Home cooks want one tool in the drawer for the jobs that ruin a knife. It must cut through poultry joints, herbs, card, packs and twigs. It must also lift a crown cap, crack a nut, crush a garlic clove, and score or cut light wire. The product is a pair of kitchen shears, worked by one hand and washed in a sink or dishwasher. Skins and stalks must not slide out of the cut, and the hand should end the stroke above the line of cut.

It sells in the middle of the market, so cost matters, but it has to feel solid and stay tight for years. A hand squeezes with up to 150 N and normally spreads with about 50 N, but shears also get wrenched open.

The maker is a cutlery works with its own plastics shop. Its moulds open straight, without sliding cores. Hand fitting at assembly is limited to one adjustment and a test cut.

| Item | Target or limit |
|---|---|
| Volume | 200,000 a year |
| Space in the drawer, shut | 260 x 120 x 20 mm |
| Mass | 170 g at most |
| Room for four fingers | 70 x 20 mm or more |
| Room for the thumb | 35 x 18 mm or more |
| Opening of the blades | 65 degrees or more |
| Force on a bone, at 150 N squeeze | 400 N or more |
| Force on a nut, at 150 N squeeze | 250 N or more |
| Strength at the handles | no yield at 150 N, squeezed or forced apart |
| Hand at the end of the stroke | above the line of cut |
| Crown cap | 32 mm across, 6 mm high, on a 26 mm bottle mouth |
| Washing | dishwasher; no rust, no loose handles |

# The design

## What one squeeze has to do

The drawer limits the handles, so I put the centres of both loops about 90 mm behind the pivot. A squeeze of 150 N then gives 150 x 0.09 = 13.5 N·m at the pivot. That moment places the tools:

- Bone: 400 N needs a distance of 33 mm or less. A hollow in the edge centred 24 mm out gives 13.5 / 0.024 = 560 N.
- Nut: 250 N needs 54 mm or less. Jaws centred 36 mm behind the pivot give 375 N.
- Tips: they lie about 92 mm out and get about 147 N, enough for herbs and card.

In a squeeze, cutting bone loads the pivot most, because hand and work push the same way on each lever: 150 + 560 = 710 N.

## Choices that set the layout

| Choice | Taken | Alternative, and why it loses |
|---|---|---|
| Line of the blades | rises 34.5 degrees from pivot to tip | Level blades: the finger loop's centre would sit about 35 mm below the line of cut. Upswept, it ends 20 mm above |
| Place of the nut jaws | bare steel, 25 to 49 mm behind the pivot | In the front of the loops, 60 mm back: 13.5 / 0.06 = 225 N, under the limit |
| Handles | plastic, 11 mm thick, round steel tangs | Loops cut from the blade strip: 150 N on 70 x 2.8 mm presses the fingers with 0.77 MPa, against 0.19 MPa on 11 mm |
| Pivot | sleeve bolt, disc spring and adjusting screw | Rivet: its length fixes the tension. The stack may scatter by an estimated 0.3 mm either way, as much as the spring's whole working deflection |

The upswept outline is 210 x 106 mm. Made 20% larger, it would be 127 mm high and miss the drawer.

## Edges that keep touching

Both blades are 2.8 mm thick. A wide bevel at 14 degrees leaves 0.8 mm at the edge, so it is (2.8 - 0.8) / tan 14° = 8 mm wide. A steep 60 degree bevel makes the edge itself.

Flat inner faces would touch all over and let thin work wedge between them. Each face is therefore ground to a bow 0.15 mm deep. The blades bear on a ride just behind the pivot and where the edges cross, and the disc spring keeps pressure on that crossing.

The front edge has 27 round flutes at 1.63 mm pitch, 0.35 mm deep, which hold skin and stalks. The rear edge is plain and hollowed opposite the bone notch.

## A pivot that keeps its tension

From the front come the bolt head, a thrust washer, the front blade, the rear blade, a disc spring and a screw. The front blade turns on a 7.93 mm journal in an 8 mm bore, with 0.07 mm of play. Two flats, 7.0 mm across in a 7.2 mm hole, key the bolt to the rear blade. Cutting therefore cannot work the screw loose in the bolt.

The bolt ends 0.3 mm inside the rear blade, so the screw head bears only on the spring. The spring is set to 0.65 mm from 0.95 mm free, for an estimated 150 N.

Where the blades meet, the bolt has 27 mm² of metal round its thread: 710 / 27 = 26 MPa. Forcing the handles apart with 150 N against the open stop, 17.2 mm from the pivot, puts 150 x 90 / 17.2 = 785 N on the stop and at most 785 + 150 = 935 N on the bolt, or 35 MPa.

## Tangs, handles and the two stops

At the nut jaws the front tang is 7.6 mm deep, 54 mm from the hand: 150 x 54 / (2.8 x 7.6² / 6) = 300 MPa. The rear tang is slimmest behind its wire tab, at 4.2 mm. Even without help from the plastic it carries 150 x 30 / (2.8 x 4.2² / 6) = 550 MPa. Through the stop pin's hole, 74 mm from the hand, the front tang keeps a section modulus of about 38 mm³: 150 x 74 / 38 = 290 MPa. Hardened 420 steel yields well above 1,000 MPa.

Each tang is shaped to lock in its handle: the front one by a waist and a hooked end, the rear one by a lobe. The rear tang also runs on under the fingers to 88 mm. Soft grips line the loops where the hand presses to cut.

A post under the thumb loop ends the closing stroke as the tips cross. It also leaves about 0.9 to 1.6 mm between the tips of the garlic teeth and about 10 mm between the middles of the nut jaws, so a kernel is not flattened.

A 4 mm steel pin in the front blade ends the opening. At 75 degrees it lands in the end of a groove in the rear blade's spine, 17.2 mm from the pivot. A plastic pad on the thumb handle's nose would have room for only 3.6 x 2.8 mm of contact, about 10 mm from the pivot: 150 N at the handles puts 1,350 N on it, or 134 MPa, and it starts to dent at about 100 N. The pin takes 785 N. That bends it with 785 x 1.4 / 6.3 = 170 MPa, and presses with an estimated 500 MPa at the rim of its hole and where it lands, half of what the steel bears. The handle's nose stays clear of the spine, so only the pin carries the load.

## Small tools on the same levers

The first hook in the front blade's spine goes under a crown cap's skirt while the hump ahead of it bears on the top. Two notched tabs behind the nut jaws slide past each other. Part shut they score a wire's sheath; shut, they overlap by 0.5 mm and cut it.

## Materials and making at 200,000 a year

| Piece | Material | Process | What it asks of the shape |
|---|---|---|---|
| Both blades | stainless 420 | blanked from 3 mm strip, hardened, ground | one thickness, no bends, rounded corners, edges ground after hardening |
| Both handles | PP-GF30 | injection moulded round the blade | flat parting where the blades meet, rounded flanks, draft, thick places cored from behind |
| Both grips | TPE | second shot over the handle | one connected body, 1 mm skin or more, ends at a step |
| Stop pin, 4 x 5.6 | stainless 420 | cropped from wire, hardened, ground | plain round pin; its hole in the front blade is sized after hardening |
| Pivot bolt | stainless 304 | cold formed, tapped, polished | one shank diameter, flats formed in the die |
| Thrust washer, 8.2 x 15 x 0.5 | acetal | bought | flat seat on the front blade |
| Disc spring, 15 x 5.2 x 0.4 | stainless spring steel 301 | bought, DIN 2093 | seat on the rear blade |
| Screw, M5 x 5 with locking patch | stainless 304 | bought, ISO 7380 | M5 thread in the bolt |

Blanking wastes some strip on these curved outlines, but it suits the volume, and forging would gain nothing on flat blades.

## Putting it together

1. Finish each blade and press the stop pin into the front one. Mould each handle round its tang, then mould the grip.
2. Lay the front half on the rear half with the bores in line.
3. Add the thrust washer and push the bolt through until its flats enter the rear blade.
4. Put the disc spring on from behind, rim to the blade, and oil the joint.
5. Run the screw in until the spring is flat, back it off a third of a turn, and trim by feel. This is the one adjustment.
6. Check that the tips cross as the post lands, and make a test cut.

## Check against the brief

| Target | Verdict |
|---|---|
| Drawer space | Met: 210 x 106 x 13 mm |
| Mass | Met: 140 g |
| Room for fingers and thumb | Met: 77 x 23 mm and 40 x 22 mm |
| Opening | Met: 75 degrees |
| Force on a bone | Met in the notch: 560 N at its middle and 409 N at 33 mm out; further out the force falls below the limit |
| Force on a nut | Met: 275 N at the rear end of the jaws |
| 150 N squeezed | To be tested: steel and bolt have ample margin; the plastic peaks at an estimated 60 MPa beside the grip's step |
| 150 N forced apart | To be tested: the stop pin, its hole and the bolt bear the full 150 N at half their yield or less; the plastic of the loops has no sum of its own for a pull outward, and needs one before release |
| Hand above the line of cut | Partly missed: at the end of the stroke the middle of the finger loop is 20 mm above and the thumb 59 mm, but the loop's lower front corner is about 13 mm below. Before release, the loops must move 27 mm further back, which lifts the corner 27 x sin 34.5° = 15 mm, with tangs, pivot, stop and mass worked out anew for the longer lever and the wider reach tried in small hands, unless the buyer lets this corner stay low |
| Crown cap | To be tested on bottles |
| Dishwasher | To be tested |
| Volume, moulds, hand fitting | Met by the processes above |
| Skins and stalks, garlic, wire | To be tested: the flutes, teeth and notches are drawn, but their work is not proven |
| Tight for years | Not shown: wear of the washer and the ride, and the hold of the screw's patch through repeated washing, must be worked out and put through an endurance test |
| Cost | Not costed: pieces, moulds and assembly must be priced at this volume before release |

The model's loops have not been moved back.

Some weak spots stay open. The pivot has no seal, so it needs rinsing and a drop of food-grade oil; the buyer has yet to say whether users can be asked for that, and if not, the pivot must be sealed or made to run dry. The wire notch has no gauge, so only the hand keeps it off the conductor; it must get one, unless the buyer agrees to scoring by feel. Opened past about 25 degrees, the middle of the finger loop also drops below the line of cut.

design.py (build123d, millimetres) builds the pieces and their assembly, and ends with product, the parts list, where each made piece names the folder of its shop programs. Its other words: bodies: what moves as one, the first standing still; joins: how the copies of a body hold; joints: a tree, each at 0 in the pose drawn; holds_by: the pair that keeps a setting, or hand, or load; stops: copies that meet at the end of a range; order: each copy with the way it comes from, and how far; show: about six seconds of the product at work; stands: false if it is held, hung or bolted down; yearly: how many are made in a year; spec: the ratings, loads, sizes and flows of such a product.

FILE: design.py
"""Kitchen shears with bone notch, bottle opener, nutcracker, wire notch and garlic crusher.

Outlines are drawn shut, with the pivot at the origin, the tips toward +x, and the blades meeting at z = 0.
An outline is a list of runs, anticlockwise (a loop's opening clockwise): each run is a smooth curve that ends in a corner.
"""
import math
from functools import cache
from itertools import accumulate

from build123d import *


# Blades
BLADE_T = 2.8  # ground from 3 mm strip
CORNER_R = 0.5
EDGE_STOCK = 0.3  # the blank stands this far beyond the ground edge
EDGE_ANGLE, WIDE_ANGLE, WIDE_LAND = 60, 14, 0.8  # edge bevel, wide bevel and its height at the edge
JAW_TEETH, JAW_DEPTH = 7, 0.7
# Each inner face is ground to a bow, from the ride behind the pivot to the tip. The blades bear only on the ride and where the edges
# cross: as they open, the disc spring rocks the front blade down on its ride, and keeps 15 to 35 N on that point
BOW, FRONT_BOW, REAR_BOW = 0.15, ((47, 6), 55.5), ((30, 29.5), 52)  # depth; centre, beyond the spine, and radius of the rim
LEAD_DEPTH, LEAD_ANGLE = 0.6, 25  # on the inner faces of both tabs, so that they ride onto each other

# Front blade: the lines of its bevels, then its outline
FRONT_EDGE = [(79, 55.7), (70, 48.5), (55, 37.2), (40, 27.6), (31, 21.2), (25, 14.6), (21, 11.6), (15, 11), (10.5, 11.7), (7, 13.8)]
FRONT_WIDE = [(79, 56.9), (60, 41.6), (45, 31.1), (35, 26), (28, 24.3), (23, 24.2)]
FRONT_ARCH = [(-56, -15), (-55, -12.2), (-53.5, -10.9), (-51.8, -12.1), (-50, -15)]  # shut, it cuts a wire; part shut, it scores the sheath
FRONT_LEAD = [(-60, -14), (-47, -14)]
JAW_BEVEL, JAW_LAND = [(-47.3, -6.8), (-36, -2.7), (-26.4, -2)], 1.4  # across the tips of the teeth
FRONT_BEVELS = [(FRONT_WIDE, WIDE_LAND, WIDE_ANGLE), (FRONT_EDGE, 0, EDGE_ANGLE), (FRONT_ARCH, 0, EDGE_ANGLE),
                (JAW_BEVEL, JAW_LAND, EDGE_ANGLE)]
FLUTES, FLUTE_PITCH, FLUTE_FIRST = 27, 1.63, 5.6  # along the edge, from its start beyond the tip
FLUTE_R, FLUTE_DEPTH = 0.5, 0.35  # round scallops in the edge, which widen until they touch
FLUTE_ANGLE, FLUTE_FLARE, FLUTE_L = 40, 30, 4  # the slope of their floors; half angle and length of their cones
FRONT_THROAT = [(8, 11.8), (0, 12.1), (-14, 11)]
FRONT_TANG = [(-22, 9.2), (-32, 6.8), (-44, 3.7), (-55, 0.9), (-61, 1.5), (-64.7, 3.8), (-69, -0.2), (-74, -2.6),
              (-77, -5.5)]  # a waist and a hooked end lock it in the handle
FRONT_TAB = [[(-60, -4.8)], [(-59.2, -6.9), (-58.5, -9.8), (-58.3, -13.9)], [(-56.7, -13.9)],
             [(-55.2, -12.1), (-53.5, -11.2), (-51.5, -12.1), (-49.5, -13.9)], [(-48.3, -13.7)], [(-48.3, -6.8)]]
UPPER_JAW = [(-47.6, -6.4), (-36, -2.1), (-25.3, -1.5)]
FRONT_COLLAR = [(-21, -0.9), (-16.3, 0.8)]
HEEL = [[(-12.7, -7), (-6, -14.3), (2, -16.8), (9, -15.6), (14.6, -13.8)], [(14, -12.3)]]
OPENER = [(11.5, -12.7), (9.6, -11.4), (9, -9.3), (10, -7.2), (13, -5.8), (20, -5.9), (25, -4.7), (28, -2), (29.6, 1.6), (31.3, 6.1),
          (34.5, 8.3), (37.3, 6.9), (38.1, 4), (37, 0.4)]  # the first hook and the hump take a 26 mm crown cap, 6 high
FRONT_SPINE = [(47, 9.9), (60.6, 24.3), (70.4, 37.5), (74.3, 45.5), (76.9, 53.6)]

# Rear blade, likewise
REAR_EDGE = [(14, -1.8), (20, 0), (25.8, 3.2), (31, 7.7), (36, 12.5), (54, 27), (70, 44),
             (79, 55.3)]  # hollow opposite the bone notch
REAR_WIDE = [(27, -6), (34, 5.5), (44, 16.5), (56, 27.8), (70.5, 43.5), (80, 55.3)]
REAR_ARCH = [(-49.6, -7), (-51.6, -9.6), (-53.3, -10.4), (-55, -9.6), (-57, -7)]
REAR_LEAD = [(-46.5, -8.2), (-60, -8.2)]
REAR_BEVELS = [(REAR_WIDE, WIDE_LAND, WIDE_ANGLE), (REAR_EDGE, 0, EDGE_ANGLE), (REAR_ARCH, 0, EDGE_ANGLE)]
REAR_TIP = (77.5, 53.3)
REAR_SPINE = [(70, 51.2), (63, 49.2), (59.3, 47.7), (56, 45), (49.7, 38.8), (36.3, 28.8), (20, 20.9), (6, 17.6), (-3, 14.6), (-9, 11.5),
              (-13.5, 4), (-14.7, -3), (-14.5, -6.8)]
REAR_COLLAR = (-20, -7.8)
LOWER_JAW = [(-24.4, -9.5), (-35.5, -12.6), (-47.3, -12.6)]
REAR_TAB_FOOT = (-48, -12.1)
REAR_TAB = [[(-48, -8.3)], [(-50.7, -8.3)], [(-53.3, -10.1), (-55.9, -8.3)], [(-58.4, -8.3)],
            [(-58.5, -12.5), (-59, -14.5), (-59.8, -16.2)]]  # with a notch
REAR_TAIL = [[(-88, -15.6)], [(-88, -20.5)]]  # runs on under the fingers
REAR_TANG = [(-72, -20.7), (-58, -20.4), (-48, -20.5), (-42.5, -23), (-39.5, -25), (-36.5, -23), (-33, -20.6), (-27, -19.6), (-20, -18.9),
             (-12, -16.9), (-6, -14.4), (2, -11), (8, -6)]  # a lobe locks it in the handle

# Pivot, from the front: bolt head, thrust washer, front blade, rear blade, disc spring, screw.
# The bolt is keyed in the rear blade and ends inside it. The screw bears only on the spring, and sets the tension, 150 N
BORE, FLATS, PLAY = 8, 7.2, 0.07  # the ground bore and the shaved keyed hole; the play comes off the bolt
FLATS_PLAY = 0.2  # off the bolt's headed flats, which only key it; its round shank centres it
HEAD_D = 16.5
HEAD_H, HEAD_RIM = 3.5, 1
THRUST_BORE, THRUST_D, THRUST_T = 8.2, 15, 0.5
SPRING_BORE, SPRING_D, SPRING_T, SPRING_FREE, SPRING_H = 5.2, 15, 0.4, 0.95, 0.65  # centred by the screw; its height as set
BOLT_SHORT = 0.3  # of the rear blade's back, so that the spring and the screw stay clear of its end
JOURNAL_L, BOLT_L, BOLT_CHAMFER = 3, THRUST_T + 2 * BLADE_T - BOLT_SHORT, 0.4  # from under the head
THREAD, THREAD_PITCH, THREAD_L, HOLE_L, HOLE_POINT = 5, 0.8, 5.5, 6.7, 1.3  # M5 in the bolt's end
COUNTERSINK = 5.4  # clears the run-out of the screw's thread
SCREW_L, SCREW_HEAD_D, SCREW_HEAD_H, SCREW_KEY = 5, 9.5, 2.75, 3  # ISO 7380 M5; a nylon locking patch holds its setting
OPENING = 75  # the stop pin lands in the end of a groove in the rear blade's spine
STOP_AT, STOP_D, STOP_PLAY = (-15.8, 6.8), 4, 0.2  # pressed into the front blade; the groove is wider by the play

# Handles. Rows are (x, y, width of the rounding there). Between their bends the outer bows are slimmed to 6.2, against sink
HANDLE_T, DRAFT = 11, 1
THUMB_LOCK, FINGER_LOCK = Pos(-65, 0), Pos(-40, -22)  # each hard handle's origin: the hook or lobe that it shrinks toward
SKIN = 1  # the grip's least thickness
NOSE_R = 0.9
# Facets on the front of the noses: centre, radius at the foot, height of the foot, width
THUMB_FACET = (-1, 4.5), 15, 2.5, 2.8
FINGER_FACET = (22, 7), 40.5, 0, 2.2
NOSE_CLEAR = 2  # degrees that the thumb handle's nose leaves to the rear blade's spine, past the stop
THUMB_RIM = [
    [(-22, 11.4, 2.6), (-32, 9.5, 3), (-42, 7.2, 2.8), (-50, 5.3, 2.2), (-55, 4.8, 2), (-58.3, 6, 2.4), (-59.8, 9.7, 3.4),
     (-61.3, 15.3, 3.2), (-64.9, 20.6, 2.9), (-72.7, 25.1, 2.8), (-85.5, 26.6, 2.7), (-97, 25.6, 2.7), (-108, 23.8, 3),
     (-114.5, 20.8, 3.7), (-118.6, 15.5, 4), (-120.3, 8, 4.1), (-118.8, 0.6, 3.6), (-114, -4.7, 3), (-105, -7, 2.2),
     (-90, -7.3, 1.9), (-75, -7.3, 1.8), (-63, -6.8, 1.7), (-55, -5.2, 1.6), (-47, -2, 1.5), (-40, 0, 1.4), (-33, 0.7, 1.4), (-26, 0.5, 1.3)],
    [(-25, -3, 1.3)],
    [(-20.8, -3.1, 1.3), (-16, -1.4, 1.3)],
    [(-16.2, 2, 1.3), (-16.4, 7.5, 1.4), (-14.6, 12.3, 1.6)]]
THUMB_LOOP = [[(-69.9, 10, 3.7), (-72.6, 2.5, 2.7), (-79, -0.8, 2.6), (-90, -1.3, 2.7), (-102, -1, 2.6), (-108.4, 2.5, 3.5),
               (-110.4, 9.3, 4.5), (-107.5, 15.8, 3.6), (-100, 19.1, 2.8), (-87, 20.6, 2.7), (-77.7, 19.9, 2.7), (-72, 16.1, 3)]]
FINGER_RIM = [
    [(-18.5, -4.7, 1.6), (-24.1, -6.8, 1.5)],
    [(-25.3, -10.4, 1.5)],
    [(-30, -13.2, 1.6), (-35, -14.9, 1.7), (-41, -15.4, 1.9), (-50, -15, 2.1), (-63, -14.6, 2.3), (-85, -14, 2.6), (-102, -13.5, 2.8),
     (-110, -13.4, 2.9), (-118.7, -13.8, 3.1), (-126, -16.2, 3.7), (-131, -21.5, 4.1), (-133.1, -31, 4.3), (-132, -38.5, 4.1),
     (-128.5, -43.9, 3.6), (-122, -47.8, 2.9), (-113, -50.2, 2.7), (-100, -52, 2.7), (-85, -52.8, 2.7), (-63, -51.4, 2.7),
     (-47, -47, 2.7), (-39.3, -42.2, 3.2), (-35.9, -36.3, 3.8), (-34.3, -28.8, 4.1), (-30.3, -24.1, 3.8), (-22, -21.7, 3.2),
     (-14.7, -19.8, 2.5), (-7, -16.8, 1.8)],
    [(-10.6, -13.6, 2), (-13.4, -9.9, 2), (-15.8, -4.6, 1.7)]]
FINGER_LOOP = [[(-45.6, -33, 2.6), (-47.2, -38.9, 2), (-53, -42.6, 2.2), (-65, -45.6, 2.7), (-86, -46.7, 2.7), (-108, -44.9, 2.7),
                (-118.5, -41.7, 2.7), (-122.6, -36.7, 3.2), (-122.3, -29.8, 4.5), (-119, -24.5, 4.4), (-113, -22, 4.1), (-102, -22.3, 4.2),
                (-84, -23.4, 4.4), (-66, -23.3, 4.2), (-58, -23, 4), (-52, -23.2, 4.1), (-47.3, -26.6, 4.5)]]
# Where the soft grips lie; the hard handle runs on under them as a narrowed bridge
THUMB_SOFT = [
    [(-119.5, -3.2)], [(-113.7, -0.7)],
    [(-110.5, -2.8), (-103.7, -4.2), (-90, -4.7), (-78.5, -3.7), (-71, -0.2), (-67, 5.3), (-64.3, 7.3), (-61.8, 5.2), (-58.5, 3.2),
     (-54, 2.4), (-48, 3), (-40.8, 4.7)],
    [(-37.3, 10.3)], [(-61, 20.1)], [(-73, 14.2)], [(-107.5, 11.8)], [(-124, 17)]]
FINGER_SOFT = [
    [(-136, -37)], [(-120, -35.3)], [(-49, -36.8)], [(-35, -42.4)], [(-20.3, -23.5)],
    [(-21.6, -18.3), (-26, -16.8), (-31, -18.4), (-35.1, -22.1), (-38, -26.3), (-39.5, -27.6), (-41, -26.2), (-43.5, -21.8), (-48, -18.6),
     (-55, -17.6), (-66, -17.5), (-85, -17.4), (-106, -17), (-118, -17.3), (-122.5, -18.7), (-127, -20.6), (-130, -20), (-134, -17)]]
# Thick places are cored from behind by narrow slots (width, arc); the grips key into them, and show in those at the bends
THUMB_SLOTS = [(1.6, (-113, 0.3), (-115.2, 11), (-104, 21.3)), (1.6, (-64.9, 7), (-67.7, 17.5), (-75, 22.3)),
               (1.6, (-111.2, -1.2), (-107, -2.5), (-102.5, -2.6)), (3.2, (-101.5, -1.9), (-92, -2.1), (-79, -1.7))]
FINGER_SLOTS = [(1.6, (-125.5, -23.5), (-127.4, -36.5), (-117, -45.8)), (1.6, (-39.8, -28), (-42.4, -40), (-51, -45.3)),
                (1.6, (-90.5, -18.5), (-101, -18.2), (-111, -18)), (1.6, (-113.2, -18.1), (-119.4, -19), (-124, -21.8))]
SLOT_FLOOR = -0.2
# Horns and stop post: tip, direction to the root, and rows of (distance, half width, half thickness)
HORN_TIP = [(0, 0.3, 0.3), (0.4, 0.8, 0.8)]
THUMB_HORN = (-114.9, 24.9), -58, [*HORN_TIP, (1.4, 1.5, 1.4), (2.7, 2.8, 2.2), (4, 4.8, 3), (5.2, 6, 3.5), (6.5, 6.4, 3.6)]
FINGER_HORN = (-132.1, -48.5), 46, [*HORN_TIP, (1.8, 1.4, 1.4), (3.5, 2.1, 2), (5.2, 3.5, 2.9), (6.8, 5.3, 3.5), (8.4, 6.2, 3.6)]
POST = (-110, -13.35), 90, [(0, 2.2, 2.2), (3, 2.5, 2.5), (5.5, 3, 2.7), (7.5, 3.8, 2.8), (9.5, 4.2, 2.8)]
# Garlic crusher: tip of the first full tooth, and the slope of the row
UPPER_ROW, LOWER_ROW = ((-99.4, -10), 0), ((-99.5, -10.6), -1.5)
CRUSH_TEETH, CRUSH_PITCH, CRUSH_DEPTH, CRUSH_ROOT = 11, 2.62, 1.2, 4.5
CRUSH_W, PAD_W = 6, 4
REAR_RAMP = [(-7, CRUSH_ROOT), (-4, 2.5), (-2.1, 0.5), (-1.1, 1)]  # before the first tooth
FRONT_RAMP = [(1.2, 0.7), (2.6, 0.4), (7, CRUSH_ROOT)]  # past the last one
PAD_FROM, PAD_TO, PAD_DROP = 29, 36.3, 1.3

FLOOR = 52.8  # height of the pivot


def face_of(runs):
    """A blank's outline, with its corners rounded."""
    with BuildSketch() as blank:
        with BuildLine():
            for before, run in zip([runs[-1], *runs], runs):
                (Spline if len(run) > 1 else Line)(before[-1], *run)
        make_face()
        fillet(blank.vertices(), CORNER_R)
    return blank.sketch


def jaw(arc):
    """Wavy nutcracker teeth along an arc."""
    line, steps = Edge.make_three_point_arc(*arc), 2 * JAW_TEETH
    return [line @ (k / steps) + (line % (k / steps)).rotate(Axis.Z, 90) * JAW_DEPTH / 2 * (-1) ** k for k in range(steps + 1)]


def front_outline():
    edge = [(x - EDGE_STOCK / 2, y + EDGE_STOCK) for x, y in FRONT_EDGE[1:-2]]
    return face_of([[*edge, *FRONT_THROAT, *FRONT_TANG], *FRONT_TAB, [*jaw(UPPER_JAW)[1:], *FRONT_COLLAR], *HEEL, OPENER, FRONT_SPINE])


def rear_outline():
    edge = [(x + EDGE_STOCK / 2, y - EDGE_STOCK) for x, y in REAR_EDGE[:-1]]
    return face_of([REAR_SPINE, [REAR_COLLAR, *jaw(LOWER_JAW)[:-1], REAR_TAB_FOOT], *REAR_TAB, *REAR_TAIL, [*REAR_TANG, *edge, REAR_TIP]])


def bevel(line, z, angle):
    """What the wheel takes away left of a line, rising from z at that angle."""
    path, rise = Edge.make_spline([Vector(x, y, z) for x, y in line]), BLADE_T + 0.2 - z
    slope = math.tan(math.radians(angle))
    with BuildPart() as ground:
        with BuildSketch(Plane(path @ 0, (path % 0).rotate(Axis.Z, 90), path % 0)):
            Polygon((-0.8, -0.8 * slope), (rise / slope, rise), (-0.8, rise), align=None)
        sweep(path=path)
    return ground.part


def bow_profile(rim):
    """The bow's arc, as (radius, depth), run out past its rim."""
    return Edge.make_tangent_arc((0, BOW), (1, 0), (1.2 * rim, BOW * (1 - 1.2 ** 2)))


def hollow(centre, rim):
    """What the bow takes off an inner face that looks down."""
    arc = bow_profile(rim)
    with BuildPart() as dish:
        with BuildSketch(Plane.XZ):
            with BuildLine():
                add(arc)
                Polyline(arc @ 1, (0, (arc @ 1).Y), arc @ 0)
            make_face()
        revolve(axis=Axis.Z)
    return Pos(centre) * dish.part


def flutes():
    """The plane that the flutes' cones stand on, with x along the edge, and their centres in it."""
    edge = Edge.make_spline([Vector(p) for p in FRONT_EDGE])
    places = [(FLUTE_FIRST + k * FLUTE_PITCH) / edge.length for k in range(FLUTES)]
    roots = [edge @ t + (edge % t).rotate(Axis.Z, 90) * FLUTE_DEPTH for t in places]
    along = roots[-1] - roots[0]
    up = Vector(0, 0, 1).rotate(Axis((0, 0, 0), along), FLUTE_ANGLE + FLUTE_FLARE - 90)
    base = Plane(roots[0] - up * FLUTE_DEPTH / 2, along, up)
    return base, [(p.X, p.Y - p.Z * math.tan(math.radians(FLUTE_FLARE)) - FLUTE_R) for p in map(base.to_local_coords, roots)]


def front_plate():
    with BuildPart() as plate:
        with BuildSketch():
            add(front_outline())
            Circle(BORE / 2, mode=Mode.SUBTRACT)
        extrude(amount=BLADE_T)
    return plate.part


@cache
def make_front_blade():
    base, centres = flutes()
    flute = Solid.make_cone(FLUTE_R, FLUTE_R + FLUTE_L * math.tan(math.radians(FLUTE_FLARE)), FLUTE_L)
    with BuildPart() as blade:
        add(front_plate())
        for line, z, angle in FRONT_BEVELS:
            add(bevel(line, z, angle), mode=Mode.SUBTRACT)
        add(bevel(FRONT_LEAD, BLADE_T - LEAD_DEPTH, LEAD_ANGLE).mirror(Plane.XY.offset(BLADE_T / 2)), mode=Mode.SUBTRACT)
        add(hollow(*FRONT_BOW), mode=Mode.SUBTRACT)
        with Locations(STOP_AT):
            Cylinder(STOP_D / 2, 3 * BLADE_T, mode=Mode.SUBTRACT)
        add([base * Pos(centre) * Rot(Z=-90) * flute for centre in centres], mode=Mode.SUBTRACT)
    return blade.part


def keyed_hole(less=0):
    with BuildSketch() as hole:  # takes the bolt's flats
        Circle((BORE - less) / 2)
        Rectangle(FLATS - less, BORE + 1, mode=Mode.INTERSECT)
    return hole.sketch


def stop_groove():
    """The stop pin's path over the rear blade's spine, from where it lands."""
    at = Vector(STOP_AT)
    landing = math.degrees(STOP_PLAY / 2 / at.length) - OPENING
    return Edge.make_three_point_arc(*[at.rotate(Axis.Z, landing + turn) for turn in (0, 18, 36)])


def rear_plate():
    with BuildPart() as plate:
        with BuildSketch():
            add(rear_outline())
            add(keyed_hole(), mode=Mode.SUBTRACT)
            SlotArc(stop_groove(), STOP_D + STOP_PLAY, mode=Mode.SUBTRACT)
        extrude(amount=-BLADE_T)
    return plate.part


@cache
def make_rear_blade():
    with BuildPart() as blade:
        add(rear_plate())
        for line, z, angle in REAR_BEVELS:
            add(bevel(line, z, angle).mirror(Plane.XY), mode=Mode.SUBTRACT)
        add(Pos(Z=-BLADE_T) * bevel(REAR_LEAD, BLADE_T - LEAD_DEPTH, LEAD_ANGLE), mode=Mode.SUBTRACT)
        add(hollow(*REAR_BOW).mirror(Plane.XY), mode=Mode.SUBTRACT)
    return blade.part


def section(runs, z, inset):
    """An outline at height z, each point drawn in by inset(its rounding)."""
    rows = sum(runs, [])
    rim, points = [Vector(*row[:2], z) for row in rows], []
    for before, p, after, row in zip([rim[-1], *rim], rim, [*rim[1:], rim[0]], rows):
        a, b = (p - before).normalized(), (after - p).normalized()
        points.append(p + (a + b).rotate(Axis.Z, 90) * inset(row[-1]) / (1 + a.dot(b)))
    chords = [(b - a).length for a, b in zip([rim[-1], *rim], rim)]
    if len(runs) == 1:
        return Wire([Edge.make_spline(points, periodic=True, parameters=[0, *accumulate([*chords[1:], chords[0]])])])
    edges, ends = [], list(accumulate(map(len, runs)))
    near = lambda corner, other: corner + (other - corner).normalized() * NOSE_R
    for i, j in zip([0, *ends], ends):
        run = [points[i - 1], *points[i:j]]
        corner, start, end = run[-1], near(run[0], run[1]), near(run[-1], run[-2])
        along = [NOSE_R, *accumulate([*chords[i:j - 1], chords[j - 1] - NOSE_R])]
        edges.append(Edge.make_spline([start, *run[1:-1], end], parameters=along))
        edges.append(Edge.make_bezier(end, corner, near(corner, points[j % len(points)])))
    return Wire(edges)


def ring(rim, loop, skin=0):
    """A handle's loop and neck, with quarter-ellipse flanks and flat crowns; with skin, the bridge under the grip."""
    last = math.radians(88)

    def lofted(runs):
        levels = []
        for t in (last * k / 6 for k in range(-6, 7)):
            share = (1 - math.cos(t)) / (1 - math.cos(last))
            z = (HANDLE_T / 2 - skin) * math.sin(t) / math.sin(last)
            levels.append(section(runs, z, lambda r: share * r + (1 - share) * min(0.7 * r, skin)))
        return Solid.make_loft(levels)

    with BuildPart() as body:
        add(lofted(rim))
        add(lofted(loop), mode=Mode.SUBTRACT)
    return body.part


def soft_room(rim, loop, area, slots):
    """The room that a grip may take: its area, with drafted steps, and the slots, less the bridge."""
    lean = HANDLE_T * math.tan(math.radians(DRAFT))
    with BuildPart() as coring:
        for width, *arc in slots:
            with BuildSketch(Plane.XY.offset(SLOT_FLOOR)):
                SlotArc(Edge.make_three_point_arc(*arc), width)
            extrude(amount=-HANDLE_T / 2, taper=-DRAFT)
    with BuildPart() as room:
        add(Solid.make_loft([section(area, k * HANDLE_T, lambda _: lean * (0.5 - abs(k))) for k in (-1, 0, 1)], ruled=True))
        add(coring)
        add(ring(rim, loop, SKIN) - coring.part, mode=Mode.SUBTRACT)
    return room.part

def facet(centre, radius, foot, width):
    return Pos(*centre, foot) * Solid.make_cone(radius, radius + width, HANDLE_T / 2 + 0.2 - foot)


def horn(tip, angle, rows):
    way = Vector(1, 0).rotate(Axis.Z, angle)
    with BuildPart() as boss:
        for distance, half_w, half_t in rows:
            with BuildSketch(Plane(Vector(tip) + way * distance, (0, 0, 1), way)):
                Ellipse(half_t, half_w)
        loft()
    return boss.part


def crusher(row, side):
    """A row of teeth with ramped ends, and the plain pad ahead of it; side is the way to its handle."""
    (at, slope), length = row, (CRUSH_TEETH - 1) * CRUSH_PITCH
    teeth = [(k * CRUSH_PITCH / 2, CRUSH_DEPTH * (k % 2)) for k in range(2 * CRUSH_TEETH - 1)]
    points = [*REAR_RAMP, *teeth, *((length + x, y) for x, y in FRONT_RAMP)]
    with BuildPart() as strip:
        with BuildSketch() as profile:
            Polygon(*[(x, side * y) for x, y in points[::side]], align=None)
            fillet([v for v in profile.vertices() if abs(v.Y) < 2], 0.4)
        for way in (1, -1):
            extrude(profile.sketch, CRUSH_W / 2, dir=(0, side * math.tan(math.radians(2 * DRAFT)), way))
        with Locations(((PAD_FROM + PAD_TO) / 2, side * (PAD_DROP + CRUSH_ROOT) / 2)):
            Box(PAD_TO - PAD_FROM, CRUSH_ROOT - PAD_DROP, PAD_W)
    return Pos(at) * Rot(Z=slope) * strip.part

@cache
def thumb_form():
    """The thumb handle's outer form, hard and soft together, and the room for the soft part."""
    with BuildPart() as form:
        add(ring(THUMB_RIM, THUMB_LOOP))
        add([horn(*THUMB_HORN), horn(*POST), crusher(UPPER_ROW, 1)])
        add(facet(*THUMB_FACET), mode=Mode.SUBTRACT)
        with BuildSketch(Rot(Z=OPENING + NOSE_CLEAR)):  # the nose stays clear of the spine, so that only the pin bears
            add(rear_outline())
        extrude(amount=HANDLE_T, both=True, mode=Mode.SUBTRACT)
    return form.part, soft_room(THUMB_RIM, THUMB_LOOP, THUMB_SOFT, THUMB_SLOTS)


@cache
def finger_form():
    with BuildPart() as form:
        add(ring(FINGER_RIM, FINGER_LOOP))
        add([horn(*FINGER_HORN), crusher(LOWER_ROW, -1)])
        add(facet(*FINGER_FACET), mode=Mode.SUBTRACT)
    return form.part, soft_room(FINGER_RIM, FINGER_LOOP, FINGER_SOFT, FINGER_SLOTS)


def hard_part(form, room, tang, origin):
    with BuildPart() as handle, Locations(origin.inverse()):
        add(form)
        add(room, mode=Mode.SUBTRACT)
        add(tang, mode=Mode.SUBTRACT)
    return handle.part


def soft_part(form, room):
    with BuildPart() as grip:
        add(form)
        add(room, mode=Mode.INTERSECT)
    return grip.part


def make_thumb_handle():
    return hard_part(*thumb_form(), [front_plate(), Pos(STOP_AT) * make_stop_pin()], THUMB_LOCK)


def make_finger_handle():
    return hard_part(*finger_form(), rear_plate(), FINGER_LOCK)


def make_thumb_grip():
    return soft_part(*thumb_form())


def make_finger_grip():
    return soft_part(*finger_form())


def head_profile():
    with BuildSketch() as half:
        with BuildLine():
            Polyline((0, HEAD_H), (0, 0), (HEAD_D / 2, 0), (HEAD_D / 2, HEAD_RIM))
            TangentArc((0, HEAD_H), (HEAD_D / 2, HEAD_RIM), tangent=(1, 0))
        make_face()
        fillet(half.vertices().group_by(Axis.X)[-1], 0.4)
    return half.sketch


def make_pivot_bolt():
    """Origin under the head; the shank points to -z."""
    down, core = (Align.CENTER, Align.CENTER, Align.MAX), (THREAD - THREAD_PITCH) / 2
    with BuildPart() as bolt:
        with BuildSketch(Plane.XZ):
            add(head_profile())
        revolve(axis=Axis.Z)
        Cylinder((BORE - PLAY) / 2, BOLT_L, align=down)
        chamfer(bolt.edges().sort_by(Axis.Z)[0], BOLT_CHAMFER)
        with Locations((0, 0, -JOURNAL_L)), GridLocations(FLATS - FLATS_PLAY + BORE, 0, 2, 1):
            Box(BORE, BORE, BOLT_L, align=down, mode=Mode.SUBTRACT)
        with BuildSketch(Plane.XZ), Locations((0, -BOLT_L)):
            Polygon((0, 0), (COUNTERSINK / 2, 0), (THREAD / 2, (COUNTERSINK - THREAD) / 2), (THREAD / 2, THREAD_L), (core, THREAD_L),
                    (core, HOLE_L), (0, HOLE_L + HOLE_POINT), align=None)
        revolve(axis=Axis.Z, mode=Mode.SUBTRACT)
    return bolt.part


def make_stop_pin():
    """Origin at its middle, where the blades meet."""
    with BuildPart() as pin:
        Cylinder(STOP_D / 2, 2 * BLADE_T)
    return pin.part


def make_thrust_washer():
    with BuildPart() as washer:
        with BuildSketch():
            Circle(THRUST_D / 2)
            Circle(THRUST_BORE / 2, mode=Mode.SUBTRACT)
        extrude(amount=THRUST_T)
    return washer.part


def make_disc_spring():
    """As fitted; its rim stands on z = 0."""
    inner, outer = SPRING_BORE / 2, SPRING_D / 2
    with BuildPart() as spring:
        with BuildSketch(Plane.XZ):
            Polygon((outer, 0), (outer, SPRING_T), (inner, SPRING_H), (inner, SPRING_H - SPRING_T), align=None)
        revolve(axis=Axis.Z)
    return spring.part


def make_pivot_screw():
    """Origin under the head; the shank points to -z."""
    shank, head = THREAD / 2, SCREW_HEAD_D / 2
    with BuildPart() as screw:
        with BuildSketch(Plane.XZ):
            with BuildLine():
                Polyline((1.9, SCREW_HEAD_H), (0, SCREW_HEAD_H), (0, -SCREW_L), (shank - 0.6, -SCREW_L), (shank, 0.6 - SCREW_L),
                         (shank, 0), (head, 0), (head, 0.4))
                RadiusArc((head, 0.4), (1.9, SCREW_HEAD_H), -THREAD)
            make_face()
        revolve(axis=Axis.Z)
        with BuildSketch(Plane.XY.offset(SCREW_HEAD_H)):
            RegularPolygon(SCREW_KEY / 2, 6, major_radius=False)
        extrude(amount=-2, mode=Mode.SUBTRACT)
    return screw.part


if __name__ == "__main__":
    held = Location((0, 0, FLOOR), (90, 0, 0))
    behind = held * Rot(X=180)
    assembly = Compound(children=[
        held * make_rear_blade(),  # Rear blade-1
        held * FINGER_LOCK * make_finger_handle(),  # Finger handle-1
        held * make_finger_grip(),  # Finger grip-1
        held * make_front_blade(),  # Front blade-1
        held * Pos(STOP_AT) * make_stop_pin(),  # Stop pin-1
        held * THUMB_LOCK * make_thumb_handle(),  # Thumb handle-1
        held * make_thumb_grip(),  # Thumb grip-1
        held * Pos(Z=BLADE_T) * make_thrust_washer(),  # Thrust washer-1
        held * Pos(Z=BLADE_T + THRUST_T) * make_pivot_bolt(),  # Pivot bolt-1
        behind * Pos(Z=BLADE_T) * make_disc_spring(),  # Disc spring-1
        behind * Pos(Z=BLADE_T + SPRING_H) * make_pivot_screw(),  # Pivot screw-1
    ])

product = {
    "name": "Kitchen shears",
    "yearly": 200000,
    "pieces": {
        "Front blade": {"folder": "front_blade", "material": "stainless steel 420", "finish": "stainless steel"},
        "Rear blade": {"folder": "rear_blade", "material": "stainless steel 420", "finish": "stainless steel"},
        "Stop pin": {"folder": "stop_pin", "material": "stainless steel 420", "finish": "stainless steel"},
        "Thumb handle": {"folder": "thumb_handle", "material": "PP-GF30", "finish": "#262624 plastic"},
        "Finger handle": {"folder": "finger_handle", "material": "PP-GF30", "finish": "#262624 plastic"},
        "Thumb grip": {"folder": "thumb_grip", "material": "TPE", "finish": "#1f559f plastic"},
        "Finger grip": {"folder": "finger_grip", "material": "TPE", "finish": "#1f559f plastic"},
        "Pivot bolt": {"folder": "pivot_bolt", "material": "stainless steel 304", "finish": "stainless steel"},
        "Thrust washer": {"bought": f"acetal washer {THRUST_BORE} x {THRUST_D} x {THRUST_T}", "material": "acetal (POM)", "finish": "white plastic"},
        "Disc spring": {"bought": f"disc spring DIN 2093 {SPRING_D} x {SPRING_BORE} x {SPRING_T}, {SPRING_FREE} free",
                        "material": "stainless spring steel 301", "finish": "stainless steel"},
        "Pivot screw": {"bought": f"ISO7380 M{THREAD}x{SCREW_L} with nylon locking patch",
                        "material": "stainless steel 304", "finish": "stainless steel"}},
    "bodies": {"finger half": ["Rear blade-1", "Finger handle-1", "Finger grip-1", "Pivot bolt-1", "Thrust washer-1", "Disc spring-1",
                               "Pivot screw-1"],
               "thumb half": ["Front blade-1", "Stop pin-1", "Thumb handle-1", "Thumb grip-1"]},
    "joins": [["Finger handle-1", "Rear blade-1", "overmould"], ["Finger grip-1", "Finger handle-1", "overmould"],
              ["Thumb handle-1", "Front blade-1", "overmould"], ["Thumb handle-1", "Stop pin-1", "overmould"],
              ["Thumb grip-1", "Thumb handle-1", "overmould"]],
    "joints": [{"name": "open", "type": "hinge", "on": "finger half", "moves": "thumb half", "at": [0, 0, FLOOR], "axis": [0, 1, 0],
                "range": [0, OPENING], "holds_by": ["Front blade-1", "Rear blade-1"]}],  # pressed together by the disc spring
    "stops": [{"joint": "open", "at": 0, "between": ["Thumb handle-1", "Finger handle-1"]},
              {"joint": "open", "at": OPENING, "between": ["Stop pin-1", "Rear blade-1"]}],
    # Handles and grips are moulded in place, on the tang and on the handle; they do not slide on from a side
    "order": [{"put": ["Rear blade-1"]},
              {"put": ["Finger handle-1"], "from": [-1, 0, 0], "travel": 90},
              {"put": ["Finger grip-1"], "from": [0, 1, 0], "travel": 15},
              {"group": "thumb half", "steps": [{"put": ["Front blade-1"]},
                                                {"put": ["Stop pin-1"], "from": [0, 1, 0], "travel": 15},
                                                {"put": ["Thumb handle-1"], "from": [-1, 0, 0], "travel": 70},
                                                {"put": ["Thumb grip-1"], "from": [0, 1, 0], "travel": 15}]},
              {"put": ["@thumb half"], "from": [0, -1, 0], "travel": 20},
              {"put": ["Thrust washer-1"], "from": [0, -1, 0], "travel": 15},
              {"put": ["Pivot bolt-1"], "from": [0, -1, 0], "travel": 20},
              {"put": ["Disc spring-1"], "from": [0, 1, 0], "travel": 15},
              {"put": ["Pivot screw-1"], "from": [0, 1, 0], "travel": 15}],
    "show": [{"move": {"open": angle}, "seconds": seconds}
             for angle, seconds in ((OPENING, 1.5), (0, 1.2), (35, 0.8), (0, 0.8), (35, 0.8), (0, 0.9))],
    "stands": False,  # held in the hand
    # 150 N is the hand's squeeze
    "spec": {"size": [210, None, 106], "grams": 140, "loads": [{"joint": "open", "newtons": 150}]},
}
